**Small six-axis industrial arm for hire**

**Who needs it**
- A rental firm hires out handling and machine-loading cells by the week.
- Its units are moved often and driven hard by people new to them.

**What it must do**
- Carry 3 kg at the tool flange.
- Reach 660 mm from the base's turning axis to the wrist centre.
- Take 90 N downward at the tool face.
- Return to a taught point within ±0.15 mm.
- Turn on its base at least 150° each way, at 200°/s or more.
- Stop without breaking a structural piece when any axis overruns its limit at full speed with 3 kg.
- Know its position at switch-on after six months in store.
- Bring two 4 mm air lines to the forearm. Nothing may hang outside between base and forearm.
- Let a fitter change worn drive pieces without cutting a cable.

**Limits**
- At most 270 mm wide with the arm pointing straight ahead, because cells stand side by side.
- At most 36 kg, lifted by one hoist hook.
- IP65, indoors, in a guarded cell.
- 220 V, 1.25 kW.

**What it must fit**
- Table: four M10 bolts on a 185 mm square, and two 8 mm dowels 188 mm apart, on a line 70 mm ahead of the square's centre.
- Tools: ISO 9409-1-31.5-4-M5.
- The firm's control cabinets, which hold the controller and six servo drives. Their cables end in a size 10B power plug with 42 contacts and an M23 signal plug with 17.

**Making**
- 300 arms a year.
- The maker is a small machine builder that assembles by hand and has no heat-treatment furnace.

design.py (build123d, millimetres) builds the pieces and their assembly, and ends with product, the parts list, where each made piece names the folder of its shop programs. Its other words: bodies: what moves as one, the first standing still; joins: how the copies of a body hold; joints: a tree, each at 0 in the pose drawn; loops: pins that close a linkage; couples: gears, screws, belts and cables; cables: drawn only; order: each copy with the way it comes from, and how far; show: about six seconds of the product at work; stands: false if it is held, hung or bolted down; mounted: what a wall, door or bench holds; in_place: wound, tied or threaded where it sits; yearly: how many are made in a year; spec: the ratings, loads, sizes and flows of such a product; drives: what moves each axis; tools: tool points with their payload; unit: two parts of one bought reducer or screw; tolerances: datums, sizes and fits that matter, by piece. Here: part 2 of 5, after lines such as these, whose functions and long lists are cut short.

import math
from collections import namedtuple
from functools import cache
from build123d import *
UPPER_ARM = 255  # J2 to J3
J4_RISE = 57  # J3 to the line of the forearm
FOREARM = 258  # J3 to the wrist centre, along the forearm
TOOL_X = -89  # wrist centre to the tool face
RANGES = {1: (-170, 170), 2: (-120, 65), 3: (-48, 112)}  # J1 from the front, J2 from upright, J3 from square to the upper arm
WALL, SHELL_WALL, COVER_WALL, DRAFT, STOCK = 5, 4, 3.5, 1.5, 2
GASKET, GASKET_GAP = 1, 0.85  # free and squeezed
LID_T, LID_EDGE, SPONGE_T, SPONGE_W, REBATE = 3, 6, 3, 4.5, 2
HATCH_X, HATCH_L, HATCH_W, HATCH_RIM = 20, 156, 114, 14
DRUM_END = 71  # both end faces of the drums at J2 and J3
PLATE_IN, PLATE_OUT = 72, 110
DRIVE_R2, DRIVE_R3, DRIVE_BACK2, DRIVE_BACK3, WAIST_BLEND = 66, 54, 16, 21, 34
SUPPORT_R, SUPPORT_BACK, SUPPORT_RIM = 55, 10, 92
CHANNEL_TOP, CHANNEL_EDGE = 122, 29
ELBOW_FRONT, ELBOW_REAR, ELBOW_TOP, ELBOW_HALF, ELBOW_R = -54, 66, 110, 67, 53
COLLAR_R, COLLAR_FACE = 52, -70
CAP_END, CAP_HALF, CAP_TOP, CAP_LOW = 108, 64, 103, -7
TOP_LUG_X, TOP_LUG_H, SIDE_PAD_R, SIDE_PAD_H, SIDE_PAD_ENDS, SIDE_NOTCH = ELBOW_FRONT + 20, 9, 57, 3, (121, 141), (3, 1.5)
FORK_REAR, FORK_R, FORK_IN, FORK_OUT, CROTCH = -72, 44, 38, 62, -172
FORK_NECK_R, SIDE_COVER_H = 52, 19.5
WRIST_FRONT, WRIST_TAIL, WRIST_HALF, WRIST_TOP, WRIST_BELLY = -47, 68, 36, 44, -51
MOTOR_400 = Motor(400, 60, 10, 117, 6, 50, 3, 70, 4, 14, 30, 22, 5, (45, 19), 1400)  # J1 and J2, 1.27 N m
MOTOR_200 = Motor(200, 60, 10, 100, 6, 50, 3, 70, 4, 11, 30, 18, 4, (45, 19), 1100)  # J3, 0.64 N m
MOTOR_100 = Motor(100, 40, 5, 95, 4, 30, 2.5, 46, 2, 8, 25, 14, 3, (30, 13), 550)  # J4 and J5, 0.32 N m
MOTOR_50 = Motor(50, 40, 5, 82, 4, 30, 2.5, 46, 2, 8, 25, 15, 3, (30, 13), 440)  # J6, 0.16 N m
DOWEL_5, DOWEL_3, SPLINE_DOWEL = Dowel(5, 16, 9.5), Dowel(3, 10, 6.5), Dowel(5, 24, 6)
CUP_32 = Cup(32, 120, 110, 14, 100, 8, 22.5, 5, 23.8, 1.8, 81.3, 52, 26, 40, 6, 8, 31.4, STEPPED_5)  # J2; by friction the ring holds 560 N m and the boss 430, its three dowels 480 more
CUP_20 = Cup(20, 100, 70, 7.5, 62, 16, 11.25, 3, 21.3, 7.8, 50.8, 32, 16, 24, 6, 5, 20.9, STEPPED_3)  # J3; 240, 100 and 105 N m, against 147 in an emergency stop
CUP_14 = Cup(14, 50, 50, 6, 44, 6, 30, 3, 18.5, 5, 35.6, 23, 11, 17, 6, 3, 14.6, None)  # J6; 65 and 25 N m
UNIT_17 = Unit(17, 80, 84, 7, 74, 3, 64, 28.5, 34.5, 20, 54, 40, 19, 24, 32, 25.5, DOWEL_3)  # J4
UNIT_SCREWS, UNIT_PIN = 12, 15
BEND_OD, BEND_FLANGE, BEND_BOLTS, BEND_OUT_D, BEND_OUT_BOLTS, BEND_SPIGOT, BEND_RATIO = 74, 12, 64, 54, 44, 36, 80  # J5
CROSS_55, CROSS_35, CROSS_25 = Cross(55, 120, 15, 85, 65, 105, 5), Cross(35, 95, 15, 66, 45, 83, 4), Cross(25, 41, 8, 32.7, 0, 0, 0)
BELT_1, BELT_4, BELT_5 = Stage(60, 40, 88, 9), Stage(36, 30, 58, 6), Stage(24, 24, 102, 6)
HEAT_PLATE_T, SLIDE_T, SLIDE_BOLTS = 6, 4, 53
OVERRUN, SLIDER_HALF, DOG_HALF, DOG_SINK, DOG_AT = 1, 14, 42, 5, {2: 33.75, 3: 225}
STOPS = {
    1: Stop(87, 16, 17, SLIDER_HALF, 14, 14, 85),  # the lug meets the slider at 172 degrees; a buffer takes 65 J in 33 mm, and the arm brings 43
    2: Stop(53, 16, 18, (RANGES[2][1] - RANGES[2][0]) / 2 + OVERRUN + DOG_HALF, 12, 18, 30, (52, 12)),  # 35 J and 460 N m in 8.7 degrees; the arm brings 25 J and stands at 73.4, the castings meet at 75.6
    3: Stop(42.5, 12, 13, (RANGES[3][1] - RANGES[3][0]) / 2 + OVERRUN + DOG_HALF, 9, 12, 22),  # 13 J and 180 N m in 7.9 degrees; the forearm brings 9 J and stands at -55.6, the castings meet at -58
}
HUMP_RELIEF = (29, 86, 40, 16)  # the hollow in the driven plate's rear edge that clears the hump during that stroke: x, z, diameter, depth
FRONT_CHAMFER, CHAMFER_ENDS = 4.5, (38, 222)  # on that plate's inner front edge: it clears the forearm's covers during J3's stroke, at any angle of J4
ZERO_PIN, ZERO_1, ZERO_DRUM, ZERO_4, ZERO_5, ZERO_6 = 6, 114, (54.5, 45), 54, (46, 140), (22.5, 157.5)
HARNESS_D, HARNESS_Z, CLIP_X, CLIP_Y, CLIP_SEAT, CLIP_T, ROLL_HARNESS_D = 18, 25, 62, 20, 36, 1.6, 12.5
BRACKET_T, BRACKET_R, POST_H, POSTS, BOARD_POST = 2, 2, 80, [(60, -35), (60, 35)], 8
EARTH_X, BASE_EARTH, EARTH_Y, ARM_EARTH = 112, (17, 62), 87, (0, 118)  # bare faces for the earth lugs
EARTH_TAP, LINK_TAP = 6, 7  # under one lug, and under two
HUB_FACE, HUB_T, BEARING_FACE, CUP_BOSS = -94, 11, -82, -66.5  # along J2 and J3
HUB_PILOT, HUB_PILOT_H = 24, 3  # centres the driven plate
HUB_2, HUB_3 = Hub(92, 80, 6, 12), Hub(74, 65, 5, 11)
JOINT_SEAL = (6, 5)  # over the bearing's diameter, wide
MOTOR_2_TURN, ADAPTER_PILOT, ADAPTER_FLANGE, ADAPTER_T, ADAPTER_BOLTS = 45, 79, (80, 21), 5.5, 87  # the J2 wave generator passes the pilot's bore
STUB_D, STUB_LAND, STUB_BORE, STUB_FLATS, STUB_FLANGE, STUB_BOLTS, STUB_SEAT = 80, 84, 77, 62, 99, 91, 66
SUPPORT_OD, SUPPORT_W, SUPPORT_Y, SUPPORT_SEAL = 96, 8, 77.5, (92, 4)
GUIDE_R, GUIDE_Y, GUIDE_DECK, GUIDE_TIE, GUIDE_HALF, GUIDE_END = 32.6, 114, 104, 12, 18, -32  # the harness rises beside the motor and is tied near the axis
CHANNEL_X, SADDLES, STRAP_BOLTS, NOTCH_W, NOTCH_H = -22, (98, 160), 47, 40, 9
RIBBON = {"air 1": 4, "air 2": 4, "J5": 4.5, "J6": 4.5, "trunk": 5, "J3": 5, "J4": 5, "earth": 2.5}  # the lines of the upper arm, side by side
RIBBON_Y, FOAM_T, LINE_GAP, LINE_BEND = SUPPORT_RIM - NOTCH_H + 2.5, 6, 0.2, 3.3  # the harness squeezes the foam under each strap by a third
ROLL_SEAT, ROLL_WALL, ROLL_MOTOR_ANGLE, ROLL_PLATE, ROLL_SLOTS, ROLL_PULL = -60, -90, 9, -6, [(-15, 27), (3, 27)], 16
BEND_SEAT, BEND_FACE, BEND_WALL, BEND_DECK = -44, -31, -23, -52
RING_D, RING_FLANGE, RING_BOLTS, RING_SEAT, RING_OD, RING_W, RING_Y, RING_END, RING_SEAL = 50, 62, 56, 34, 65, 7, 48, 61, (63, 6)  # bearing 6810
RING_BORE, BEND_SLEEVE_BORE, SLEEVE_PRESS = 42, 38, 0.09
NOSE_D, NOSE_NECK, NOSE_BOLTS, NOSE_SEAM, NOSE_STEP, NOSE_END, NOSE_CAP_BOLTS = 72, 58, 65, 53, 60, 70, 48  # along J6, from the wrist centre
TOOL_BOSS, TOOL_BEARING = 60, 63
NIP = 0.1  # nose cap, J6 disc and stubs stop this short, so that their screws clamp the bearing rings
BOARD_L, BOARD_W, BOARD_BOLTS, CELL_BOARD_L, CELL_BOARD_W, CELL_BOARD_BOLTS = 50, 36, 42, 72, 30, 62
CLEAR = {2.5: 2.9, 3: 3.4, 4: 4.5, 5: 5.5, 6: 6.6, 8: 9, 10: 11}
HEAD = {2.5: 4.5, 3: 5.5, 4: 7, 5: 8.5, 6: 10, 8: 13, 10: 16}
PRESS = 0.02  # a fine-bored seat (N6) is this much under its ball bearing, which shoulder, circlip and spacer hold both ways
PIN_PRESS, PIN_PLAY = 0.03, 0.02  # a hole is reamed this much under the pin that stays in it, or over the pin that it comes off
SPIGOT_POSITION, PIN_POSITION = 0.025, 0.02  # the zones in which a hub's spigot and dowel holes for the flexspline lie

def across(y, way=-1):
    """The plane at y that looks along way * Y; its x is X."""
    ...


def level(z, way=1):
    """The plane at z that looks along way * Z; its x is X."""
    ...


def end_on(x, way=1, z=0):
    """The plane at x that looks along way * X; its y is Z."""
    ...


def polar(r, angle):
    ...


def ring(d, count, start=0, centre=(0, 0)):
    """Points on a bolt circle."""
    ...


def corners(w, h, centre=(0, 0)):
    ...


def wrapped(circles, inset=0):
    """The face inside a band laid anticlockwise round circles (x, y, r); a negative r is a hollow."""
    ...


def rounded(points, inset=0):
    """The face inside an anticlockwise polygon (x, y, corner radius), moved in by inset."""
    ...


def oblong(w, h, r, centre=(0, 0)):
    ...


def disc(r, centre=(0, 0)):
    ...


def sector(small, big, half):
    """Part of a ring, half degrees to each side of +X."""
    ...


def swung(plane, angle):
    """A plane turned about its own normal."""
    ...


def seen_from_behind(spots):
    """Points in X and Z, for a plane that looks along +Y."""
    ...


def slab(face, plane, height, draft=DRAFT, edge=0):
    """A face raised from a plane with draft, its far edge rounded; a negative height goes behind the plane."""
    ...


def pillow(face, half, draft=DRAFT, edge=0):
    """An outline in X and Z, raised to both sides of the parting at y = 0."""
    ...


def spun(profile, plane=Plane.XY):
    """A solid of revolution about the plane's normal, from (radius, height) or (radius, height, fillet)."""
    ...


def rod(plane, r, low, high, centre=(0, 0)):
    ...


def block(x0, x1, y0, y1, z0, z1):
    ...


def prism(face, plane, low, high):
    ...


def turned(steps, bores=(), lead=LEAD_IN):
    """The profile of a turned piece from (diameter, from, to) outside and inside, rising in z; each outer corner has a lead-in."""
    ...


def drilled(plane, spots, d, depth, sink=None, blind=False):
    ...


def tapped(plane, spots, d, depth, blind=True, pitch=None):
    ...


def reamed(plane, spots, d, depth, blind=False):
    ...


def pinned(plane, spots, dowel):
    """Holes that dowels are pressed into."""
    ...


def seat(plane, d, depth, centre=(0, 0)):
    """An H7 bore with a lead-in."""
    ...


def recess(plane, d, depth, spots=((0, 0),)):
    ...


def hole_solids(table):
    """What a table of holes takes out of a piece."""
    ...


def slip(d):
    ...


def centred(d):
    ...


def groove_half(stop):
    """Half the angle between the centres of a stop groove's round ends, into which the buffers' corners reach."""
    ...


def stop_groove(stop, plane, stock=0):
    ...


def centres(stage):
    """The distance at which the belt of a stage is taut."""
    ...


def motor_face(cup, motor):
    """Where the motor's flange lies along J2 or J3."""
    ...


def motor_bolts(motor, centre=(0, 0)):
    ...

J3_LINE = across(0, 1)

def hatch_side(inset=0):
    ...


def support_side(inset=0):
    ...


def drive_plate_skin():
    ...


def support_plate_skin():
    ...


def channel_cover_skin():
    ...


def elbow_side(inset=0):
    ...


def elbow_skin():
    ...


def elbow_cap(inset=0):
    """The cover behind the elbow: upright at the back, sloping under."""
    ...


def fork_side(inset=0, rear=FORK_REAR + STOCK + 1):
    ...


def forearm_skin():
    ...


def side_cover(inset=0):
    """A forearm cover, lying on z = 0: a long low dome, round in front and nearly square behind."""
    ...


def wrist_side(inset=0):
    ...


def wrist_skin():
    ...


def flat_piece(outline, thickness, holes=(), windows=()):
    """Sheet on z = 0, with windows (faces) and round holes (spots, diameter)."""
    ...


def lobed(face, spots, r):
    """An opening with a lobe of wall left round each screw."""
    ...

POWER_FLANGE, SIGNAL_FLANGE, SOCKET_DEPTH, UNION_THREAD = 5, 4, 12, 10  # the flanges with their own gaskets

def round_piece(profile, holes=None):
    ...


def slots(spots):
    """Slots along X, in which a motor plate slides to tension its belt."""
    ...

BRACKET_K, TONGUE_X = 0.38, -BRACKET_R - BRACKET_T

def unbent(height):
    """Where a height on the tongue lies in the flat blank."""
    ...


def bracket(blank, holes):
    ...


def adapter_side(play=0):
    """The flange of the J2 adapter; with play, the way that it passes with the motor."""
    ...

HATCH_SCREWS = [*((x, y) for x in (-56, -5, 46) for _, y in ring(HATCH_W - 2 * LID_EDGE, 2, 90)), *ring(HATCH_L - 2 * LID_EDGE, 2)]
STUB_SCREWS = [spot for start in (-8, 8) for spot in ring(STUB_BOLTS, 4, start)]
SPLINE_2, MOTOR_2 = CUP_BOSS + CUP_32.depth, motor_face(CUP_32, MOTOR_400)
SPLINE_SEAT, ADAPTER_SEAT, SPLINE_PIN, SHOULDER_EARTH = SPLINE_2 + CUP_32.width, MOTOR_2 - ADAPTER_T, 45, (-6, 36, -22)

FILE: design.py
def make_hatch():
    return flat_piece(hatch_side(), LID_T, [(HATCH_SCREWS, CLEAR[4])])


def make_hatch_gasket():
    return flat_piece(hatch_side(HATCH_RIM - SPONGE_W), SPONGE_T, windows=[hatch_side(HATCH_RIM)])


# ================================================================ J2 and J3: each piece lies along z as it does along its axis
def boss_pins(cup):
    return ring(cup.boss_bolts + 2, 3, 30)


def hub_profile(hub, cross, cup):
    return turned([(slip(HUB_PILOT), HUB_FACE - HUB_PILOT_H, HUB_FACE), (hub.d, HUB_FACE, HUB_FACE + HUB_T), (cross.pitch_d - 8, HUB_FACE + HUB_T, BEARING_FACE),
                   (centred(cross.bore), BEARING_FACE, CUP_BOSS), (centred(cup.bore), CUP_BOSS, CUP_BOSS + 3)])


def hub_holes(hub, cross, cup):
    face, d = level(HUB_FACE, -1), cross.thread
    return {
        "plate screws": tapped(face, ring(hub.bolts, 8, 22.5), hub.thread, HUB_T + 1, False),
        "dowels": reamed(face, ring(hub.bolts, 2), DOWEL_5.d - PIN_PRESS, HUB_T + 1),
        "bearing screws": drilled(face, ring(cross.inner_bolts, 8, -11.25), CLEAR[d], HUB_T + 1, (HEAD[d] + 1, d + 1)),
        "flexspline screws": tapped(level(CUP_BOSS), ring(cup.boss_bolts, cup.boss_screws), cup.boss_thread, 1.5 * cup.boss_thread + 1),
        "flexspline dowels": pinned(level(CUP_BOSS), boss_pins(cup), cup.dowel),
    }


def hub_tolerances(cross, cup):
    """The flexspline's spigot and dowel holes are placed from its seat and from the bearing's journal."""
    face, journal = [*polar(cup.boss_bolts / 2, 90), CUP_BOSS], [centred(cross.bore) / 2, 0, (BEARING_FACE + CUP_BOSS) / 2]
    spigot = {"at": [centred(cup.bore) / 2, 0, CUP_BOSS + 1], "size": "h6", "position": SPIGOT_POSITION}
    pins = [{"at": [x, y, CUP_BOSS - 1], "position": PIN_POSITION} for x, y in boss_pins(cup)]
    return {"general": "ISO 2768-mK", "datums": [face, journal], "features": [spigot, *pins]}


J2_HUB, J2_HUB_HOLES = hub_profile(HUB_2, CROSS_55, CUP_32), hub_holes(HUB_2, CROSS_55, CUP_32)
J3_HUB, J3_HUB_HOLES = hub_profile(HUB_3, CROSS_35, CUP_20), hub_holes(HUB_3, CROSS_35, CUP_20)


def make_j2_hub():
    return round_piece(J2_HUB, J2_HUB_HOLES)


def make_j3_hub():
    return round_piece(J3_HUB, J3_HUB_HOLES)


CASE_FACE = BEARING_FACE + CROSS_55.width
SPLINE_3, MOTOR_3 = CUP_BOSS + CUP_20.depth, motor_face(CUP_20, MOTOR_200)
J2_CASE = turned([(slip(CROSS_55.od), CASE_FACE, SPLINE_2)], [(87, CASE_FACE, SPLINE_2)])
J2_CASE_HOLES = {
    "bearing screws": tapped(level(CASE_FACE, -1), ring(CROSS_55.outer_bolts, 8, -DOG_AT[2] - 22.5), 5, 13),  # the first two also hold the dog
    "spline screws": drilled(level(CASE_FACE, -1), ring(CUP_32.bolts, CUP_32.screws, CUP_32.start), CLEAR[5], SPLINE_2 - CASE_FACE, (9.5, 8.3)),
    "spline dowel": drilled(level(SPLINE_2), ring(CUP_32.bolts, 1, -SPLINE_PIN), SPLINE_DOWEL.d + 0.2, 5, blind=True),
}
J3_CASE_END = SPLINE_3 + 4  # case and adapter both centre on the circular spline, and clamp it between them
J3_CASE = turned([(centred(CROSS_35.od), CASE_FACE, J3_CASE_END)], [(68, CASE_FACE, CASE_FACE + 7), (54, CASE_FACE + 7, SPLINE_3), (CUP_20.od, SPLINE_3, J3_CASE_END)])
J3_CASE_HOLES = {
    "bearing screws": drilled(level(J3_CASE_END), ring(CROSS_35.outer_bolts, 8, 22.5), CLEAR[4], J3_CASE_END - CASE_FACE),
    "spline screws": tapped(level(SPLINE_3), ring(CUP_20.bolts, CUP_20.screws, CUP_20.start), 3, 9),
}


def make_j2_case():
    return round_piece(J2_CASE, J2_CASE_HOLES)


def make_j3_case():
    return round_piece(J3_CASE, J3_CASE_HOLES)


def adapter_bores(motor, low, high):
    """The motor's pilot bore, with a step at its mouth for an O-ring of 1.5 mm cord."""
    return [(motor.pilot, low, high - 1.2), (motor.pilot + 4, high - 1.2, high)]


J2_ADAPTER = turned([(centred(ADAPTER_PILOT), SPLINE_SEAT + 0.7, ADAPTER_SEAT), (98, ADAPTER_SEAT, MOTOR_2)], adapter_bores(MOTOR_400, SPLINE_SEAT + 0.7, MOTOR_2), 0.3)
J2_ADAPTER_HOLES = {
    "shoulder screws": drilled(level(MOTOR_2), ring(ADAPTER_BOLTS, 4, 45), CLEAR[4], ADAPTER_T),
    "motor screws": tapped(level(MOTOR_2), motor_bolts(MOTOR_400), 4, 7.5),
}
J3_ADAPTER_FACE, SPLINE_3_BACK = J3_CASE_END + 0.5, SPLINE_3 + CUP_20.width
J3_ADAPTER = turned([(CROSS_35.od - 0.3, J3_ADAPTER_FACE, MOTOR_3)], [(CUP_20.od, J3_ADAPTER_FACE, SPLINE_3_BACK), *adapter_bores(MOTOR_200, SPLINE_3_BACK, MOTOR_3)], 0.3)
J3_ADAPTER_HOLES = {
    "bearing screws": drilled(level(MOTOR_3), ring(CROSS_35.outer_bolts, 8, 22.5), CLEAR[4], MOTOR_3 - J3_ADAPTER_FACE),
    "spline screws": drilled(level(MOTOR_3), ring(CUP_20.bolts, CUP_20.screws, CUP_20.start), CLEAR[3], MOTOR_3 - SPLINE_3_BACK, (6, 5)),
    "motor screws": tapped(level(MOTOR_3), motor_bolts(MOTOR_200), 4, 7.5),
}


def make_j2_adapter():
    with BuildPart() as adapter:
        add(round_piece(J2_ADAPTER, J2_ADAPTER_HOLES))
        add(prism(adapter_side(), level(0), SPLINE_SEAT, 0), mode=Mode.INTERSECT)
    return adapter.part


def make_j3_adapter():
    return round_piece(J3_ADAPTER, J3_ADAPTER_HOLES)


def clamp_washer(cup):
    return flat_piece(disc(cup.boss / 2 + 1), 2, [(ring(cup.boss_bolts, cup.boss_screws), CLEAR[cup.boss_thread]), ([(0, 0)], cup.bore - 2)])


def make_j2_clamp_washer():
    return clamp_washer(CUP_32)


def make_j3_clamp_washer():
    return clamp_washer(CUP_20)


def dog_radii(hub, cross, stop):
    r, width = stop.run or (stop.r, stop.groove)
    return hub.d / 2 + 0.5, min(cross.od / 2, r + width / 2) - 0.5


def dog_side(hub, cross, stop):
    return sector(*dog_radii(hub, cross, stop), DOG_HALF)


def dog_height(stop):
    return stop.depth + 0.5


def dog_spigots(cross):
    """They fill two counterbores of the bearing's outer ring, and take the blow in shear."""
    return [disc((HEAD[cross.thread] + 0.9) / 2, polar(cross.outer_bolts / 2, a)) for a in (-22.5, 22.5)]


def dog_holes(hub, cross, stop):
    high, middle = dog_height(stop), sum(dog_radii(hub, cross, stop)) / 2
    return {"head room": recess(level(-high, -1), 16, DOG_SINK, [polar(middle, a) for a in (-22.5, 22.5)]),
            "screws": drilled(level(cross.thread), [polar(cross.outer_bolts / 2, a) for a in (-22.5, 22.5)], CLEAR[cross.thread], cross.thread + high - DOG_SINK + 1)}


def dog(hub, cross, stop):
    """The fixed half of an end stop; it seats on z = 0 and runs in the drive plate's groove."""
    with BuildPart(mode=Mode.PRIVATE) as piece:
        extrude(dog_side(hub, cross, stop), amount=-dog_height(stop))
        extrude(dog_spigots(cross), amount=cross.thread)
        add(hole_solids(dog_holes(hub, cross, stop)), mode=Mode.SUBTRACT)
    return piece.part


def make_j2_dog():
    return dog(HUB_2, CROSS_55, STOPS[2])


def make_j3_dog():
    return dog(HUB_3, CROSS_35, STOPS[3])


def hard_buffer(stop):
    """It lies on z = 0, with the face that the dog meets on +X; its other end fills the round end of the groove."""
    small, big, end = stop.r - stop.width / 2, stop.r + stop.width / 2, groove_half(stop) - stop.free
    with BuildPart(mode=Mode.PRIVATE) as buffer:
        with BuildSketch():
            add(Rot(0, 0, end / 2) * sector(small - 1, big + 1, end / 2))
            add(disc(stop.groove / 2, polar(stop.r, end)))
            add(sector(small, big, 60), mode=Mode.INTERSECT)
        extrude(amount=stop.height)
    return buffer.part


def make_j2_buffer():
    return hard_buffer(STOPS[2])


def make_j3_buffer():
    return hard_buffer(STOPS[3])


RETAINER_Y, RETAINER_T, GUIDE_BOLTS = SUPPORT_Y + SUPPORT_W, 2, 71
STUB = turned([(slip(STUB_FLANGE), STUB_SEAT, DRUM_END), (STUB_LAND, DRUM_END, SUPPORT_Y), (STUB_D, SUPPORT_Y, RETAINER_Y - NIP)], [(STUB_FLATS - 2, STUB_SEAT, RETAINER_Y - NIP)])
STUB_HOLES = {
    "screws": drilled(level(DRUM_END), STUB_SCREWS, CLEAR[3], DRUM_END - STUB_SEAT, (6, 3.1)),
    "retainer screws": tapped(level(RETAINER_Y - NIP), corners(GUIDE_BOLTS - 2, 18), 3, 7),
    "guide screws": tapped(level(RETAINER_Y - NIP), ring(GUIDE_BOLTS, 2), 3, 7),
}


def stub_window():
    """The square motor passes between the flats, and the harness through the segment beside it."""
    corner = 7
    x = STUB_FLATS / 2 - corner
    y = math.sqrt((STUB_BORE / 2 - corner) ** 2 - x ** 2)
    return wrapped([(x, -y, corner), (x, y, corner), (0, 0, STUB_BORE / 2), (-x, y, corner), (-x, -y, corner), (0, 0, STUB_BORE / 2)])


def grooved(profile, holes, groove):
    d, z, width = groove
    with BuildPart(mode=Mode.PRIVATE) as piece:
        add(round_piece(profile, holes))
        add(spun([(d / 2, z), (d, z), (d, z + width), (d / 2, z + width)]), mode=Mode.SUBTRACT)
    return piece.part


def make_hollow_stub():
    with BuildPart() as stub:
        add(round_piece(STUB, STUB_HOLES))
        add(prism(stub_window(), level(0), STUB_SEAT, RETAINER_Y), mode=Mode.SUBTRACT)
    return stub.part


def make_bearing_retainer():  # clamps a support bearing's inner ring
    return flat_piece(disc(STUB_LAND / 2 + 0.5), RETAINER_T, [(STUB_HOLES[name].spots, CLEAR[3]) for name in ("retainer screws", "guide screws")], [stub_window()])


GUIDE_HOLES = {"screws": drilled(level(GUIDE_DECK + 3), ring(GUIDE_BOLTS, 2), CLEAR[3], GUIDE_DECK + 3 - RETAINER_Y, (6.2, 2))}


def make_harness_guide():
    """A deck over the motor's end. The harness lies still on its round saddle, and bends only beyond the tie, about the axis."""
    bend, leg = LINE_BEND * max(RIBBON.values()), GUIDE_DECK - RETAINER_Y - RETAINER_T
    crest, r = GUIDE_R - bend, bend - max(RIBBON.values()) / 2
    deck, half = level(GUIDE_DECK), [(22, GUIDE_END, 10), (40.5, -14, 10), (40.5, 14, 10), (28, 26, 10)]
    with BuildPart() as guide:
        with BuildSketch(end_on(0)):
            with Locations((crest, GUIDE_Y - bend)):
                Circle(r)
                Rectangle(crest - GUIDE_TIE + 4, r, align=(Align.MAX, Align.MIN))
        extrude(amount=GUIDE_HALF, both=True)
        add(slab(oblong(2 * GUIDE_HALF - 0.1, 4 * GUIDE_R, 1), deck, bend, 1), mode=Mode.INTERSECT)
        add(slab(rounded(half + [(-x, y, r) for x, y, r in half[::-1]]), deck, 3, 2, edge=1.5))
        for spot in GUIDE_HOLES["screws"].spots:
            add(slab(disc(4.5, spot), deck, -leg, 1))
            add(slab(disc(2.1, spot), deck.offset(-leg), leg + 2, 1), mode=Mode.SUBTRACT)
        add(slab(oblong(2 * GUIDE_HALF - 6, 10, 2, (0, crest)), deck, 4.5, 3, edge=2), mode=Mode.SUBTRACT)
        add([*(slab(oblong(2.4, 4.6, 0.5, spot), deck, 3, 1) for spot in ring(2 * GUIDE_HALF + 2.4, 2, 0, (0, GUIDE_TIE))), *hole_solids(GUIDE_HOLES)], mode=Mode.SUBTRACT)
    return guide.part


# ================================================================ upper arm
def plate_end_holes(joint, z, hub, cross, jack_d):
    outside, inside, web = across(-PLATE_OUT), across(-PLATE_IN, 1), PLATE_OUT + HUB_FACE
    return {
        f"{joint} bearing room": recess(inside, cross.od + 3, -BEARING_FACE + 1 - PLATE_IN, [(0, -z)]),
        f"{joint} seal seat": seat(inside, cross.od + JOINT_SEAL[0], JOINT_SEAL[1], (0, -z)),
        f"{joint} hub seat": recess(across(BEARING_FACE - 1, 1), hub.d + 1, HUB_T, [(0, -z)]),
        f"{joint} pilot seat": seat(across(HUB_FACE, 1), HUB_PILOT, HUB_PILOT_H + 0.5, (0, -z)),
        f"{joint} dowels": reamed(across(HUB_FACE, 1), ring(hub.bolts, 2, 0, (0, -z)), DOWEL_5.d + PIN_PLAY, web),
        f"{joint} screw ring": drilled(outside, ring(hub.bolts, 8, 22.5, (0, z)), CLEAR[hub.thread], web, (hub.sink, hub.thread + 0.5)),
        f"{joint} jacking threads": tapped(outside, ring(jack_d, 2, 135, (0, z)), 10, web, False),
    }


def on_rim(angle, y):
    """A plane on the rim of the driven plate's lower end."""
    x, z = polar(1, angle)
    return Plane((x * (DRIVE_R2 - 1), y, z * (DRIVE_R2 - 1)), x_dir=(0, 1, 0), z_dir=(x, 0, z))


DRIVE_PLATE_HOLES = {**plate_end_holes("J2", 0, HUB_2, CROSS_55, 53), **plate_end_holes("J3", UPPER_ARM, HUB_3, CROSS_35, 41),
                     "hump relief": recess(across(-PLATE_IN, 1), *HUMP_RELIEF[2:], seen_from_behind([HUMP_RELIEF[:2]]))}
CHAMFER_LINE = [((DRIVE_R2 - DRIVE_R3) * z / UPPER_ARM - DRIVE_R2 - 2, z) for z in CHAMFER_ENDS]  # 2 outside the edge
RIM_HOLE_DEPTH = 5.5  # to the drill's point, short of the stop's groove
RIM_HOLES = {name: drilled(on_rim(angle, -98), [(0, 0)], d, RIM_HOLE_DEPTH - 0.3 * d, blind=True)
             for name, angle, d in (("front hole", 180, 10), ("lower hole", 247, 10), ("rim hole", 316, 4))}
STOP_PLANES = {  # the middle of each groove lies where the dog stands at the middle of the range
    2: swung(across(BEARING_FACE - 1, 1), DOG_AT[2] - sum(RANGES[2]) / 2),
    3: swung(across(BEARING_FACE - 1, 1).shift_origin((0, BEARING_FACE - 1, UPPER_ARM)), DOG_AT[3] + sum(RANGES[3]) / 2),
}


@cache
def drive_plate_room():
    inner = across(STOCK - PLATE_IN)
    bays = ([(-57, 42, 10), (-25, 68, 30), (0, 68, 12), (12, 126, 12), (-53, 126, 12)], [(-53, 132, 12), (12, 132, 12), (14, 200, 12), (-22, 200, 40), (-49, 222, 10)])
    pockets = [slab(rounded(bay), inner, 34, 3, edge=6) for bay in bays]
    for z, hub, cross in ((0, HUB_2, CROSS_55), (UPPER_ARM, HUB_3, CROSS_35)):
        big, small = cross.od / 2 - 1, hub.d / 2 - STOCK
        pockets.append(spun([(0, 0), (big, 0), (big - 1, 11, 3), (small, 11), (small - 1, 22, 3), (0, 22)], Plane(inner.location * Pos(0, z))))
    return pockets


def make_drive_plate():
    with BuildPart() as plate:
        add(drive_plate_skin())
        add(drive_plate_room(), mode=Mode.SUBTRACT)
        split(bisect_by=across(-PLATE_IN))
        add(slab(wrapped([(*end, FRONT_CHAMFER + 2) for end in CHAMFER_LINE]), across(-PLATE_IN), FRONT_CHAMFER + 1, 45), mode=Mode.SUBTRACT)
        add(hole_solids(DRIVE_PLATE_HOLES), mode=Mode.SUBTRACT)
        add([spun([(0, 1), (h.d / 2, 1), (h.d / 2, -h.depth), (0, -RIM_HOLE_DEPTH)], h.plane) for h in RIM_HOLES.values()], mode=Mode.SUBTRACT)
        add([solid for k, plane in STOP_PLANES.items() for solid in stop_groove(STOPS[k], plane)], mode=Mode.SUBTRACT)
    return plate.part


LOBE_R = SUPPORT_OD / 2 + 3.5  # three of the cover's bosses lie over each bearing spacer
CHANNEL_SCREWS = [*(polar(LOBE_R, a) for a in (200, 285, 10)), (SUPPORT_BACK - 3.5, 129), *((-LOBE_R, z) for z in (60, 129, 190)),
                  *((x, UPPER_ARM + z) for x, z in (polar(LOBE_R, a) for a in (-10, 70, 150)))]
CHANNEL_RIM, CHANNEL_SEAT = across(SUPPORT_RIM, 1), 3.5
SUPPORT_HOLES = {
    "J2 bearing seat": seat(CHANNEL_RIM, SUPPORT_OD - PRESS, SUPPORT_RIM - SUPPORT_Y),
    "J3 bearing seat": seat(CHANNEL_RIM, SUPPORT_OD - PRESS, SUPPORT_RIM - SUPPORT_Y, (0, -UPPER_ARM)),
    "J2 seal seat": seat(across(PLATE_IN), SUPPORT_SEAL[0], SUPPORT_Y - PLATE_IN + 0.5),
    "J3 seal seat": seat(across(PLATE_IN), SUPPORT_SEAL[0], SUPPORT_Y - PLATE_IN + 0.5, (0, UPPER_ARM)),
    "J2 and J3 zero": recess(across(PLATE_IN), ZERO_PIN, 8, [ring(2 * ZERO_DRUM[0], 1, ZERO_DRUM[1], (0, z))[0] for z in (0, UPPER_ARM)]),
    "cover screws": tapped(CHANNEL_RIM, seen_from_behind(CHANNEL_SCREWS), 3, 7),
    "strap screws": tapped(CHANNEL_RIM, [p for z in SADDLES for p in ring(STRAP_BOLTS, 2, 0, (CHANNEL_X, -z))], 3, 8),
    "earth face": recess(across(EARTH_Y + STOCK, 1), 8, STOCK, seen_from_behind([ARM_EARTH])),
    "earth screw": tapped(across(EARTH_Y, 1), seen_from_behind([ARM_EARTH]), 4, LINK_TAP),
    "blind hole": drilled(across(PLATE_IN), [(-43, 208)], 6, 8, blind=True),
}


@cache
def support_plate_room():
    top = across(SUPPORT_RIM + STOCK)
    with BuildPart() as room:
        add(slab(support_side(WALL), top, SUPPORT_RIM + STOCK - PLATE_IN - WALL, 2, edge=3))
        add([slab(disc(SUPPORT_R - 2, (0, z)), top, 20, -2) for z in (0, UPPER_ARM)], mode=Mode.SUBTRACT)
        add([slab(disc(4.5, spot), top, 20, -2) for spot in CHANNEL_SCREWS[3:7]] + [slab(disc(8, (-43, 209)), top, 20, -2)], mode=Mode.SUBTRACT)
        add([slab(oblong(80, 8, 2, (CHANNEL_X, z)), top, 20, -2) for z in SADDLES], mode=Mode.SUBTRACT)
        add(slab(disc(3.6, ARM_EARTH), across(EARTH_Y + STOCK), 10, -10), mode=Mode.SUBTRACT)
        add([slab(disc(SUPPORT_OD / 2 - 4, (0, z)), top, 26, 2) for z in (0, UPPER_ARM)])
    return room.part


def make_support_plate():
    with BuildPart() as plate:
        add(support_plate_skin())
        add(support_plate_room(), mode=Mode.SUBTRACT)
        split(bisect_by=across(SUPPORT_RIM))
        split(bisect_by=across(PLATE_IN, 1))
        with Locations(*[(CHANNEL_X, SUPPORT_RIM, z) for z in SADDLES]):  # the harness lies in these notches
            Box(NOTCH_W, 2 * NOTCH_H, 14, mode=Mode.SUBTRACT)
        add(hole_solids(SUPPORT_HOLES), mode=Mode.SUBTRACT)
    return plate.part


CHANNEL_COVER_H = CHANNEL_TOP - SUPPORT_RIM - GASKET_GAP
CHANNEL_COVER_HOLES = {"screws": drilled(across(CHANNEL_TOP, 1), seen_from_behind(CHANNEL_SCREWS), CLEAR[3], CHANNEL_COVER_H, (7, CHANNEL_COVER_H - CHANNEL_SEAT))}

@cache
def channel_cover_room():
    rim = across(SUPPORT_RIM + GASKET_GAP - STOCK)
    with BuildPart() as room:
        add(slab(support_side(0.5 + COVER_WALL), rim, COVER_WALL - CHANNEL_COVER_H - STOCK, 4, edge=CHANNEL_EDGE - COVER_WALL))
        add([slab(disc(6, spot), rim, -CHANNEL_COVER_H, -2) for spot in CHANNEL_SCREWS], mode=Mode.SUBTRACT)
    return room.part


def make_channel_cover():
    with BuildPart() as cover:
        add(channel_cover_skin())
        add(channel_cover_room(), mode=Mode.SUBTRACT)
        split(bisect_by=CHANNEL_RIM.offset(GASKET_GAP))
        add(hole_solids(CHANNEL_COVER_HOLES), mode=Mode.SUBTRACT)
    return cover.part


def make_channel_gasket():
    return flat_piece(support_side(0.7), GASKET, [(CHANNEL_SCREWS, CLEAR[3])], [lobed(support_side(4.5), CHANNEL_SCREWS, 6)])


BEARING_SPACER = turned([(SUPPORT_OD - 0.2, SUPPORT_Y + SUPPORT_W, SUPPORT_RIM)], [(SUPPORT_OD - 5, SUPPORT_Y + SUPPORT_W, SUPPORT_RIM)], 0.3)


def make_bearing_spacer():  # between a support bearing's outer ring and the cover
    return round_piece(BEARING_SPACER)


def make_harness_strap():
    return flat_piece(oblong(STRAP_BOLTS + 7, 9, 3), 1.5, [(ring(STRAP_BOLTS, 2), CLEAR[3])])


# ================================================================ elbow
ROLL_MOTOR_Y, ROLL_MOTOR_Z = polar(centres(BELT_4), ROLL_MOTOR_ANGLE)
CAP_SCREWS, CAP_SEAT, ELBOW_BOARD, ELBOW_EARTH = corners(108, 62, (0, 62)), 13.5, (40, -34, 62), (56, -28, 16)
ROLL_SCREWS, J3_WALL = [(ROLL_MOTOR_Y + y, ROLL_MOTOR_Z + z) for y, z in ROLL_SLOTS], 10.5
SIDE_PAD, SIDE_NOTCH_ENDS = swung(across(-ELBOW_HALF - SIDE_PAD_H), SIDE_PAD_ENDS[1]), [(ELBOW_R + 2, 0), (SIDE_PAD_R + 9, 0)]
ELBOW_HOLES = {
    "J3 seat": seat(across(-DRUM_END), CROSS_35.od, DRUM_END + MOTOR_3),
    "J3 screws": tapped(across(MOTOR_3), ring(CROSS_35.outer_bolts, 8, -DOG_AT[3] - 22.5), 4, J3_WALL, False),  # the first two also hold the dog
    "stub seat": seat(across(DRUM_END, 1), STUB_FLANGE, DRUM_END - STUB_SEAT),
    "stub screws": tapped(across(STUB_SEAT, 1), STUB_SCREWS, 3, 6, False),
    "J3 zero": recess(across(DRUM_END, 1), ZERO_PIN, 3.5, seen_from_behind([polar(*ZERO_DRUM)])),
    "tension screw": drilled(across(ELBOW_HALF, 1), [(ROLL_PLATE + HEAT_PLATE_T / 2, -J4_RISE - ROLL_MOTOR_Z - ROLL_PULL)], CLEAR[3], SHELL_WALL),
    "seal seat": seat(end_on(COLLAR_FACE, -1, J4_RISE), 96, 3),
    "J4 flange room": recess(end_on(COLLAR_FACE + 3, -1, J4_RISE), UNIT_17.od + 2, ROLL_SEAT - COLLAR_FACE - 3),
    "J4 seat": seat(end_on(ROLL_SEAT, -1, J4_RISE), UNIT_17.body, 13),
    "J4 screws": tapped(end_on(ROLL_SEAT, -1, J4_RISE), ring(UNIT_17.bolts, UNIT_SCREWS, 15), 3, 8),
    "J4 zero": recess(end_on(COLLAR_FACE, -1, J4_RISE), ZERO_PIN, 5, [(0, ZERO_4)]),
    "cover screws": tapped(end_on(ELBOW_REAR), CAP_SCREWS, 4, 7),
    "motor plate screws": tapped(end_on(ROLL_PLATE, z=J4_RISE), ROLL_SCREWS, 4, 8, False),
    "board seats": recess(end_on(ELBOW_BOARD[0] + STOCK), 8, STOCK, ring(BOARD_BOLTS, 2, 90, ELBOW_BOARD[1:])),
    "board posts": tapped(end_on(ELBOW_BOARD[0]), ring(BOARD_BOLTS, 2, 90, ELBOW_BOARD[1:]), 3, 6.5),
    "earth face": recess(end_on(ELBOW_EARTH[0] + STOCK), 12, STOCK, [ELBOW_EARTH[1:]]),
    "earth screw": tapped(end_on(ELBOW_EARTH[0]), [ELBOW_EARTH[1:]], 4, LINK_TAP),
}
LIFTING_THREAD = {"eyebolt": tapped(level(ELBOW_TOP + TOP_LUG_H), [(TOP_LUG_X, 0)], 8, 14)}  # for a DIN 580 M8 eyebolt: with the arm folded as drawn it lies over the centre of mass


def elbow_window():
    return lobed(oblong(117, 94, 6, (0, 51)), CAP_SCREWS, 6)


@cache
def elbow_room():
    out, roll = DRUM_END + 10, end_on(0, z=J4_RISE)
    with BuildPart() as room:
        add(pillow(elbow_side(SHELL_WALL), ELBOW_HALF - SHELL_WALL, 1.2, edge=3))
        add([rod(J3_LINE, ELBOW_R - 0.5, -out, MOTOR_3 + J3_WALL), rod(J3_LINE, ELBOW_R - 1, STUB_SEAT - 6, out)], mode=Mode.SUBTRACT)  # barrels of the reducer and the stub
        add([rod(roll, 46, -70, -48), block(ELBOW_REAR - 8, 80, -out, out, -60, 120), rod(level(ELBOW_TOP), 8, -13, 0, (TOP_LUG_X, 0))], mode=Mode.SUBTRACT)
        add(block(ROLL_PLATE - 8, ROLL_PLATE - 2, ROLL_SCREWS[0][0] - 8, out, J4_RISE + ROLL_SCREWS[0][1] - 8, 120), mode=Mode.SUBTRACT)  # the ledge of the J4 motor, and its pad
        add(prism(wrapped([(*spot, 7) for spot in ROLL_SCREWS]), roll, ROLL_PLATE - 3, ROLL_PLATE + STOCK), mode=Mode.SUBTRACT)
        add(block(ELBOW_BOARD[0] - 10, ELBOW_BOARD[0] - 4, -out, ELBOW_BOARD[1] + 5, 30, 120), mode=Mode.SUBTRACT)
        add([rod(end_on(ELBOW_EARTH[0]), 5, -10, STOCK, ELBOW_EARTH[1:]), *(rod(end_on(ELBOW_BOARD[0]), 3.5, -5, STOCK, spot) for spot in ELBOW_HOLES["board posts"].spots)], mode=Mode.SUBTRACT)
        add([prism(wrapped([(y, z, 4.5), (1.2 * y, z, 4.5)]), end_on(ELBOW_REAR), -12, 0) for y, z in CAP_SCREWS], mode=Mode.SUBTRACT)  # these keep the holes of the cover's screws blind
        add(rod(J3_LINE, CROSS_35.od / 2 - STOCK, -out, MOTOR_3 - STOCK))
        add([prism(oblong(66, 66, 12), across(0), 10, 40), rod(J3_LINE, 41, 45, out)])  # the J3 motor passes here
        add(rod(J3_LINE, STUB_FLANGE / 2 - STOCK, STUB_SEAT + STOCK, out))  # the stub's seat is cored, so that its ring freezes with the wall
        add(spun([(0, -82), (41, -82), (41, ROLL_SEAT - STOCK), (30, ROLL_SEAT - STOCK), (30, -48), (33.5, -48), (33.5, -30), (20.3, -30), (20.3, -10), (0, -10)], roll))
        add(prism(elbow_window(), end_on(ELBOW_REAR), -8, 12))
    return room.part


def make_elbow():
    with BuildPart() as elbow:
        add(elbow_skin())
        add(block(COLLAR_FACE, ELBOW_REAR, -DRUM_END, DRUM_END, -100, 200), mode=Mode.INTERSECT)
        add(elbow_room(), mode=Mode.SUBTRACT)
        add(prism(wrapped([(*spot, 8) for spot in ROLL_SCREWS]), end_on(ROLL_PLATE, z=J4_RISE), 0, STOCK), mode=Mode.SUBTRACT)
        add(hole_solids(ELBOW_HOLES | LIFTING_THREAD), mode=Mode.SUBTRACT)
        add(prism(wrapped([(*end, SIDE_NOTCH[0] / 2) for end in SIDE_NOTCH_ENDS]), SIDE_PAD, -SIDE_NOTCH[1], 1), mode=Mode.SUBTRACT)
    return elbow.part


CAP_H = CAP_END - ELBOW_REAR - GASKET_GAP
ELBOW_COVER_HOLES = {"screws": drilled(end_on(CAP_END), CAP_SCREWS, CLEAR[4], CAP_H, (8, CAP_H - CAP_SEAT))}


@cache
def elbow_cover_room():
    with BuildPart() as room:
        add(elbow_cap(COVER_WALL))
        for y, z in CAP_SCREWS:
            add(slab(wrapped([(y, z, 6.5), (y * 1.3, z + 12 * (z > 60), 12)]), end_on(ELBOW_REAR - STOCK), 50, -2), mode=Mode.SUBTRACT)
    return room.part


def make_elbow_cover():
    with BuildPart() as cover:
        add(elbow_cap())
        add(elbow_cover_room(), mode=Mode.SUBTRACT)
        split(bisect_by=end_on(ELBOW_REAR + GASKET_GAP))
        add(hole_solids(ELBOW_COVER_HOLES), mode=Mode.SUBTRACT)
    return cover.part


def make_elbow_gasket():
    return flat_piece(oblong(2 * CAP_HALF, CAP_TOP - CAP_LOW, 6, (0, (CAP_TOP + CAP_LOW) / 2)), GASKET, [(CAP_SCREWS, CLEAR[4])], [elbow_window()])


SLIDE_HOLES = {"motor screws": tapped(level(SLIDE_T), motor_bolts(MOTOR_100), 4, SLIDE_T, False)}


def motor_plate_blank():
    outline = rounded([(way * x, way * y, 3) for way in (1, -1) for x, y in ((7.5, -32.5), (9, -21), (21, -21), (21, 21), (9, 21), (7.5, 32.5))])
    return flat_piece(outline, SLIDE_T, [([(0, 0)], MOTOR_100.pilot + 0.3)], slots(ring(SLIDE_BOLTS, 2, 90)))


def make_motor_plate():  # J5
    with BuildPart() as plate:
        add(motor_plate_blank())
        add(hole_solids(SLIDE_HOLES), mode=Mode.SUBTRACT)
    return plate.part


ROLL_SLIDE_HOLES = {
    "motor screws": tapped(level(HEAT_PLATE_T), ring(MOTOR_100.bolts, 2, -45), 4, HEAT_PLATE_T, False),
    "tension screw": tapped(end_on(MOTOR_100.frame / 2), [(ROLL_PULL, HEAT_PLATE_T / 2)], 3, 8),
}


def roll_motor_plate_blank():
    edge = MOTOR_100.frame / 2
    outline = rounded([(-21, -21, 8), (edge, -21, 2), (edge, 22, 2), (12, 22, 2), (12, 34, 4), (-24, 34, 4)])
    return flat_piece(outline, HEAT_PLATE_T, [([(0, 0)], MOTOR_100.pilot + 0.3)], slots(ROLL_SLOTS))


def make_roll_motor_plate():  # it hangs on the elbow's pad, which leaves the belt in view from behind
    with BuildPart() as plate:
        add(roll_motor_plate_blank())
        add(hole_solids(ROLL_SLIDE_HOLES), mode=Mode.SUBTRACT)
    return plate.part


# The elbow's bracket: its origin lies level with J4, and its y points down.
ELBOW_BRACKET_Y, ELBOW_TONGUE, ELBOW_TIES, ELBOW_PLUG = TONGUE_X - ROLL_HARNESS_D / 2, 12, (13, 22), (31, 24)
ELBOW_BRACKET_HOLES = {"plug screw": tapped(end_on(TONGUE_X, -1), [ELBOW_PLUG], 3, BRACKET_T, False)}


def elbow_bracket_blank():
    feet = [(ELBOW_BRACKET_Y - y, J4_RISE - z) for y, z in ELBOW_HOLES["board posts"].spots]
    (x, high), (_, low), edge, top, tip = *feet, ELBOW_TONGUE / 2, -ELBOW_PLUG[0] - 6, unbent(ELBOW_PLUG[1] + 5)
    outline = rounded([(tip, top, 3), (5, top, 3), (x + 5, high - 4, 4), (x + 5, low + 4.5, 4), (x - 4, low + 4.5, 4), (5, edge, 3), (tip, edge, 3)])
    slot = wrapped([(unbent(ELBOW_TIES[0] - 2), -edge - 1.25, 1.25), (unbent(ELBOW_TIES[1] + 2), -edge - 1.25, 1.25)])
    return flat_piece(outline, BRACKET_T, [(feet, CLEAR[3])], [slot])


def make_elbow_bracket():  # holds the rear end of the harness that twists in J4, and its plug
    return bracket(elbow_bracket_blank(), ELBOW_BRACKET_HOLES)


ROLL_SLEEVE = turned([(32, 0, 3), (17.8, 3, 82)], [(15, 0, 82)], 0.3)
ROLL_SLEEVE_HOLES = {"screws": drilled(level(0, -1), ring(25, 2, 90), CLEAR[3], 3)}


def make_roll_sleeve():
    return round_piece(ROLL_SLEEVE, ROLL_SLEEVE_HOLES)


# ================================================================ forearm
ROLL_FACE, BEND_MOTOR_X, FORE_BOARD_X, FORE_BOARD_Y, PLUG_D = ROLL_SEAT - UNIT_17.out_z, centres(BELT_5) - FOREARM, -192, 50, 50
TENSION_X, TENSION_Y, TENSION_BOLTS = BEND_MOTOR_X - 31, BEND_DECK + 3, 20
SIDE_SCREWS, SIDE_THREAD, SIDE_SEAT = [(-FOREARM - 40, 0), *corners(98, 72, (-137, 0))], 2.5, 3
AIR_OUT = [(-108, -10), (-108, 10)]
Clip = namedtuple("Clip", "d x y z reach")  # the harness's diameter, the screw's place, and how far under it the loop lies
ROLL_CLIP, BEND_CLIP, FORE_PLUG, FORE_EARTH = Clip(12, -134, FORE_BOARD_Y, 31, 12), Clip(8, -224, 60.5, 21, 11), (-187, 24.5), (-204, -29)
FORE_SEATS = seen_from_behind([*ring(BOARD_BOLTS, 2, 0, (FORE_BOARD_X, 0)), FORE_PLUG, (ROLL_CLIP.x, ROLL_CLIP.z)])
FOREARM_HOLES = {
    "J4 body room": recess(end_on(FORK_REAR), UNIT_17.body + 2, 5.5),
    "J4 output seat": seat(end_on(FORK_REAR - 5.5), UNIT_17.out_d, FORK_REAR - 5.5 - ROLL_FACE),
    "sleeve bore": drilled(end_on(ROLL_FACE), [(0, 0)], 18, 12),
    "J4 output screws": drilled(end_on(ROLL_FACE), ring(UNIT_17.out_bolts, UNIT_SCREWS), CLEAR[3], 12),
    "J4 output dowel": pinned(end_on(ROLL_FACE), ring(UNIT_17.out_bolts, 1, 180 - UNIT_PIN), DOWEL_3),
    "J4 zero": recess(end_on(FORK_REAR), ZERO_PIN, 5, [(0, ZERO_4)]),
    "plug hole": recess(end_on(CROTCH - 1, -1), PLUG_D, WALL + 2),
    "sleeve screws": tapped(end_on(ROLL_FACE), ring(25, 2, 90), 3, 11, False),
    "J4 spot face": recess(end_on(ROLL_WALL - STOCK, -1), 47, STOCK),
    "J5 seat": seat(across(-FORK_OUT), BEND_OD, FORK_OUT + BEND_SEAT, (-FOREARM, 0)),
    "J5 output way": recess(across(BEND_SEAT), BEND_OUT_D + 2, 7, [(-FOREARM, 0)]),
    "J5 screws": tapped(across(BEND_SEAT), ring(BEND_BOLTS, 8, 22.5, (-FOREARM, 0)), 3, 6, False),
    "motor plate screws": tapped(across(BEND_DECK), ring(SLIDE_BOLTS, 2, 90, (BEND_MOTOR_X, 0)), 4, 8, False),
    "tension block screws": tapped(across(TENSION_Y), ring(TENSION_BOLTS, 2, 90, (TENSION_X, 0)), 3, 7),
    "belt cover screws": tapped(across(-FORK_OUT), SIDE_SCREWS, SIDE_THREAD, 5.5),
    "bearing seat": seat(across(RING_Y + RING_W + 2, 1), RING_OD - PRESS, RING_W + 2, (-FOREARM, 0)),
    "J5 seal seat": recess(across(RING_Y, 1), RING_SEAL[0], RING_Y - FORK_IN + 1, [(-FOREARM, 0)]),
    "J5 zero": recess(across(FORK_OUT, 1), ZERO_PIN, FORK_OUT - FORK_IN + 0.5, ring(2 * ZERO_5[0], 1, -ZERO_5[1], (-FOREARM, 0))),
    "board, plug and clip seats": recess(across(FORE_BOARD_Y + STOCK, 1), 8, STOCK, FORE_SEATS),
    "front clip seat": recess(across(BEND_CLIP.y + STOCK, 1), 8, STOCK, [(BEND_CLIP.x, -BEND_CLIP.z)]),
    "earth face": recess(across(FORE_BOARD_Y + STOCK, 1), 12, STOCK, seen_from_behind([FORE_EARTH])),
    "earth screw": tapped(across(FORE_BOARD_Y, 1), seen_from_behind([FORE_EARTH]), 4, LINK_TAP),
    "board, plug and clip screws": tapped(across(FORE_BOARD_Y, 1), FORE_SEATS, 3, 7.5),
    "front clip screw": tapped(across(BEND_CLIP.y, 1), [(BEND_CLIP.x, -BEND_CLIP.z)], 3, 7.5),
    "cable cover screws": tapped(across(FORK_OUT, 1), SIDE_SCREWS, SIDE_THREAD, 5.5),
}


def fork_opening(inset=WALL + 1):
    return lobed(fork_side(inset, FORK_REAR - 7), SIDE_SCREWS, 4.5)


def fork_gap(reach=70):
    """The room between the two legs."""
    return prism(oblong(200, 2 * FORK_IN, 8, (CROTCH - 100, 0)), level(0), -reach, reach)


@cache
def forearm_room():
    centre, rear = (-FOREARM, 0), FORK_REAR - 7
    with BuildPart() as room:
        add([prism(fork_opening(), across(0, way), FORK_IN + WALL, FORK_OUT + 10) for way in (1, -1)])
        add([rod(across(0), 42, 0, FORK_OUT - 4, centre), rod(across(0, 1), 40, 0, RING_Y + RING_W + 2, centre)], mode=Mode.SUBTRACT)
        add(block(TENSION_X - 9, 0, BEND_DECK - STOCK, 0, -50, 50), mode=Mode.SUBTRACT)
        add(prism(oblong(rear - CROTCH - WALL, 76, 6, ((rear + CROTCH + WALL) / 2, 0)), across(0), -46, 44))
        add(rod(end_on(0), 39, ROLL_WALL - STOCK, 0), mode=Mode.SUBTRACT)  # the boss of the J4 output
        add([rod(across(0, 1), 3.5, FORK_IN + 1, FORE_BOARD_Y + STOCK, spot) for spot in FORE_SEATS], mode=Mode.SUBTRACT)
        add([block(ROLL_CLIP.x - 3, ROLL_CLIP.x + 3, FORK_IN + 1, ROLL_CLIP.y - 2, ROLL_CLIP.z, 50), rod(across(0), 3.5, -BEND_CLIP.y - STOCK, -FORK_IN, (BEND_CLIP.x, BEND_CLIP.z)),
             rod(across(0), 5, -FORE_BOARD_Y - STOCK, -FORK_IN, FORE_EARTH)], mode=Mode.SUBTRACT)
        add(prism(oblong(51, 44, 4, (BEND_MOTOR_X + 2, 0)), across(0), 40, 60))
        add(spun([(0, 30), (26, 30), (26, 46), (35, 46), (35, 66), (0, 66)], Plane(across(0).location * Pos(*centre))))
        add(rod(across(0, 1), 29.5, 30, 60, centre))
        add(rod(end_on(CROTCH), PLUG_D / 2 - STOCK, -5, 10))
    return room.part


TENSION_POCKET, MOTOR_POCKET = (19, 31, 4, (TENSION_X - 3.5, 0)), (52, 68, 7, (BEND_MOTOR_X, 0))


def make_forearm():
    with BuildPart() as forearm:
        add(forearm_skin())
        add(block(-400, FORK_REAR, -FORK_OUT, FORK_OUT, -100, 100), mode=Mode.INTERSECT)
        add(fork_gap(), mode=Mode.SUBTRACT)
        add(forearm_room(), mode=Mode.SUBTRACT)
        add(prism(oblong(*TENSION_POCKET), across(TENSION_Y), 0, 8), mode=Mode.SUBTRACT)
        add(prism(oblong(*MOTOR_POCKET), across(BEND_DECK), 0, 4), mode=Mode.SUBTRACT)
        add(hole_solids(FOREARM_HOLES), mode=Mode.SUBTRACT)
    return forearm.part


BELT_COVER_HOLES = {"screws": drilled(level(SIDE_COVER_H), SIDE_SCREWS, CLEAR[SIDE_THREAD], SIDE_COVER_H, (6, SIDE_COVER_H - SIDE_SEAT))}
CABLE_COVER_HOLES = BELT_COVER_HOLES | {"air unions": tapped(level(SIDE_COVER_H), AIR_OUT, 10, UNION_THREAD, False, 1)}


@cache
def side_cover_room():
    with BuildPart() as room:
        add(side_cover(COVER_WALL))
        for x, y in SIDE_SCREWS:
            add(slab(wrapped([(x, y, 5.5), (x, y * 1.3, 8) if y else (x - 10, y, 8)]), level(-STOCK), 22, -3), mode=Mode.SUBTRACT)
        add(slab(wrapped([(*spot, 8) for spot in AIR_OUT]), level(SIDE_COVER_H - UNION_THREAD), UNION_THREAD, -10), mode=Mode.SUBTRACT)  # boss for the air outlets
    return room.solids().sort_by(SortBy.VOLUME)[-1]


def forearm_cover(holes):
    with BuildPart(mode=Mode.PRIVATE) as cover:
        add(side_cover())
        add(side_cover_room(), mode=Mode.SUBTRACT)
        split(bisect_by=Plane.XY)
        add(hole_solids(holes), mode=Mode.SUBTRACT)
    return cover.part


def make_belt_cover():
    return forearm_cover(BELT_COVER_HOLES)


def make_cable_cover():  # the same casting, with the air outlets
    return forearm_cover(CABLE_COVER_HOLES)


def make_forearm_gasket():
    return flat_piece(fork_side(1.3, FORK_REAR), GASKET, [(SIDE_SCREWS, CLEAR[SIDE_THREAD])], [fork_opening()])


TENSION_BLOCK = (8, 28, 9)
TENSION_HOLES = {
    "screws": drilled(level(TENSION_BLOCK[2]), ring(TENSION_BOLTS, 2, 90), CLEAR[3], TENSION_BLOCK[2]),
    "tension screw": tapped(end_on(-4, -1), [(0, TENSION_Y - BEND_DECK + SLIDE_T / 2)], 3, 8, False),
}


def make_tension_block():
    with BuildPart() as piece:
        with BuildSketch():
            RectangleRounded(*TENSION_BLOCK[:2], 2)
        extrude(amount=TENSION_BLOCK[2])
        add(hole_solids(TENSION_HOLES), mode=Mode.SUBTRACT)
    return piece.part


# ================================================================ wrist
WRIST_EARTH = (-5, 25.5)
WRIST_HOLES = {
    "J5 output room": recess(across(-WRIST_HALF - 1), BEND_OUT_D + 1, WRIST_HALF + 1 + BEND_FACE),
    "J5 spigot seat": seat(across(BEND_FACE), BEND_SPIGOT, 9),
    "J5 output dowel": reamed(across(BEND_FACE), ring(BEND_OUT_BOLTS, 1), DOWEL_3.d - PIN_PRESS, BEND_WALL - BEND_FACE),
    "ring seat": seat(across(WRIST_HALF + 0.5, 1), RING_FLANGE, WRIST_HALF + 0.5 - RING_SEAT),
    "driver way": recess(across(RING_SEAT, 1), 50.4, 8),
    "J5 zero": recess(across(WRIST_HALF + 0.5, 1), ZERO_PIN, 2.5, seen_from_behind([polar(*ZERO_5)])),
    "ring screws": tapped(across(RING_SEAT, 1), ring(RING_BOLTS, 6, 30), 3, 7, False),
    "J5 output screws": drilled(across(BEND_WALL, 1), ring(BEND_OUT_BOLTS, 8, 22.5), CLEAR[3], BEND_WALL - BEND_FACE, (6, 3.3)),
    "nose seat": seat(end_on(WRIST_FRONT, -1), NOSE_NECK, 17),
    "nose screws": tapped(end_on(WRIST_FRONT, -1), ring(NOSE_BOLTS, 8, 22.5), 3, 8),
    "earth screw": tapped(end_on(WRIST_EARTH[0], -1), [(0, WRIST_EARTH[1])], 4, EARTH_TAP),
}


@cache
def wrist_room():
    with BuildPart() as room:
        add(pillow(wrist_side(4.5), WRIST_HALF - 4.5, edge=4.5))
        add([rod(across(0), 31, -BEND_WALL, 40), rod(across(0, 1), 32, 27, 40), block(-60, WRIST_FRONT + 12, -40, 40, -60, 60)], mode=Mode.SUBTRACT)
        add(prism(wrapped([(0, WRIST_EARTH[1], 4.5), (0, WRIST_TOP, 4.5)]), end_on(WRIST_EARTH[0]), 0, 10), mode=Mode.SUBTRACT)
        add([rod(across(0), BEND_SPIGOT / 2 - STOCK, 0, 46), rod(across(0, 1), 23, 10, 46), rod(end_on(WRIST_FRONT), NOSE_NECK / 2 - STOCK, -12, 13)])
    return room.part


def make_wrist():
    with BuildPart() as wrist:
        add(wrist_skin())
        split(bisect_by=end_on(WRIST_FRONT))
        add(wrist_room(), mode=Mode.SUBTRACT)
        add(hole_solids(WRIST_HOLES), mode=Mode.SUBTRACT)
    return wrist.part


CABLE_RING = turned([(slip(RING_FLANGE), RING_SEAT, RING_SEAT + 4), (RING_D, RING_SEAT + 4, RING_END)], [(RING_BORE, RING_SEAT, RING_END)])
CABLE_RING_GROOVE = (47, RING_Y + RING_W, 2.15)  # DIN 471, 50
CABLE_RING_HOLES = {"screws": drilled(level(RING_SEAT, -1), ring(RING_BOLTS, 6, 30), CLEAR[3], 4)}


def make_cable_ring():
    return grooved(CABLE_RING, CABLE_RING_HOLES, CABLE_RING_GROOVE)


BEND_SLEEVE = turned([(RING_BORE + 5, RING_SEAT - 2.5, RING_SEAT), (RING_BORE + SLEEVE_PRESS, RING_SEAT, RING_END + 1)], [(BEND_SLEEVE_BORE, RING_SEAT - 2.5, RING_END + 1)], 0.8)


def make_bend_sleeve():  # lines the cable ring, so that the leads of J6 never touch turning steel
    return round_piece(BEND_SLEEVE)


# The pieces of J6 lie along z as they do along their axis, the tool face uppermost.
SPLINE_6 = TOOL_BOSS - CUP_14.depth
MOTOR_6, SPLINE_6_BACK, TOOL_SHOULDER, NOSE_SKIRT = SPLINE_6 + CUP_14.dip - MOTOR_50.reach, SPLINE_6 - CUP_14.width, TOOL_BEARING + CROSS_25.width, (54, SPLINE_6 - 3)
NOSE = turned([(NOSE_SKIRT[0] - 0.2, NOSE_SKIRT[1], NOSE_SEAM), (NOSE_D - 1, NOSE_SEAM, NOSE_STEP), (NOSE_NECK, NOSE_STEP, NOSE_END)],
              [(CUP_14.od, NOSE_SKIRT[1], SPLINE_6), (37.6, SPLINE_6, TOOL_BEARING), (CROSS_25.od, TOOL_BEARING, NOSE_END)])  # it holds both the bearing and the circular spline
NOSE_GROOVE = (NOSE_NECK - 4, NOSE_STEP, 3)
NOSE_HOLES = {
    "wrist screws": drilled(level(NOSE_STEP), ring(NOSE_BOLTS, 8, 22.5), CLEAR[3], NOSE_STEP - NOSE_SEAM),
    "cap screws": tapped(level(NOSE_END), ring(NOSE_CAP_BOLTS, 8), 3, 7),
    "spline screws": tapped(level(SPLINE_6, -1), ring(CUP_14.bolts, CUP_14.screws, CUP_14.start), 3, 7),
}


def make_nose():
    return grooved(NOSE, NOSE_HOLES, NOSE_GROOVE)


NOSE_CAP_T = 6
NOSE_CAP = turned([(55, NOSE_END + NIP, NOSE_END + NOSE_CAP_T)], [(CROSS_25.od, NOSE_END + NIP, TOOL_SHOULDER), (37, TOOL_SHOULDER, NOSE_END + NOSE_CAP_T)], 0.3)
NOSE_CAP_HOLES = {"screws": drilled(level(NOSE_END + NOSE_CAP_T), ring(NOSE_CAP_BOLTS, 8), CLEAR[3], NOSE_CAP_T), "J6 zero": recess(level(NOSE_END + NOSE_CAP_T), ZERO_PIN, 1, [polar(*ZERO_6)])}


def make_nose_cap():
    return round_piece(NOSE_CAP, NOSE_CAP_HOLES)


# ISO 9409-1-31.5-4-M5: four M5 and a 5 H7 pin hole on 31.5, a 20 H7 recess, a 40 h8 spigot
TOOL_FLANGE = turned([(CROSS_25.bore, TOOL_BEARING + 2, TOOL_SHOULDER), (30, TOOL_SHOULDER, TOOL_SHOULDER + 6), (40, TOOL_SHOULDER + 6, -TOOL_X)], [(0, TOOL_BEARING + 2, -TOOL_X - 6), (20, -TOOL_X - 6, -TOOL_X)])
TOOL_FLANGE_HOLES = {
    "tool screws": tapped(level(-TOOL_X), ring(31.5, 4, 45), 5, 8),
    "tool pin": reamed(level(-TOOL_X), ring(31.5, 1, 90), 5, 7, True),
    "J6 zero": recess(level(-TOOL_X), ZERO_PIN, -TOOL_X - TOOL_SHOULDER - 5.5, [polar(*ZERO_6)]),
    "flexspline screws": tapped(level(TOOL_BEARING + 2, -1), ring(CUP_14.boss_bolts, CUP_14.boss_screws), 3, 9),
}


def make_tool_flange():
    return round_piece(TOOL_FLANGE, TOOL_FLANGE_HOLES)


J6_DISC = turned([(centred(CUP_14.bore), TOOL_BOSS - 2, TOOL_BOSS), (30, TOOL_BOSS, TOOL_BEARING), (centred(CROSS_25.bore), TOOL_BEARING, TOOL_BEARING + 2 - NIP)], lead=0.3)
J6_DISC_HOLES = {"screws": drilled(level(TOOL_BEARING + 2), ring(CUP_14.boss_bolts, CUP_14.boss_screws), CLEAR[3], 5)}


def make_j6_disc():  # clamps the bearing's inner ring
    return round_piece(J6_DISC, J6_DISC_HOLES)
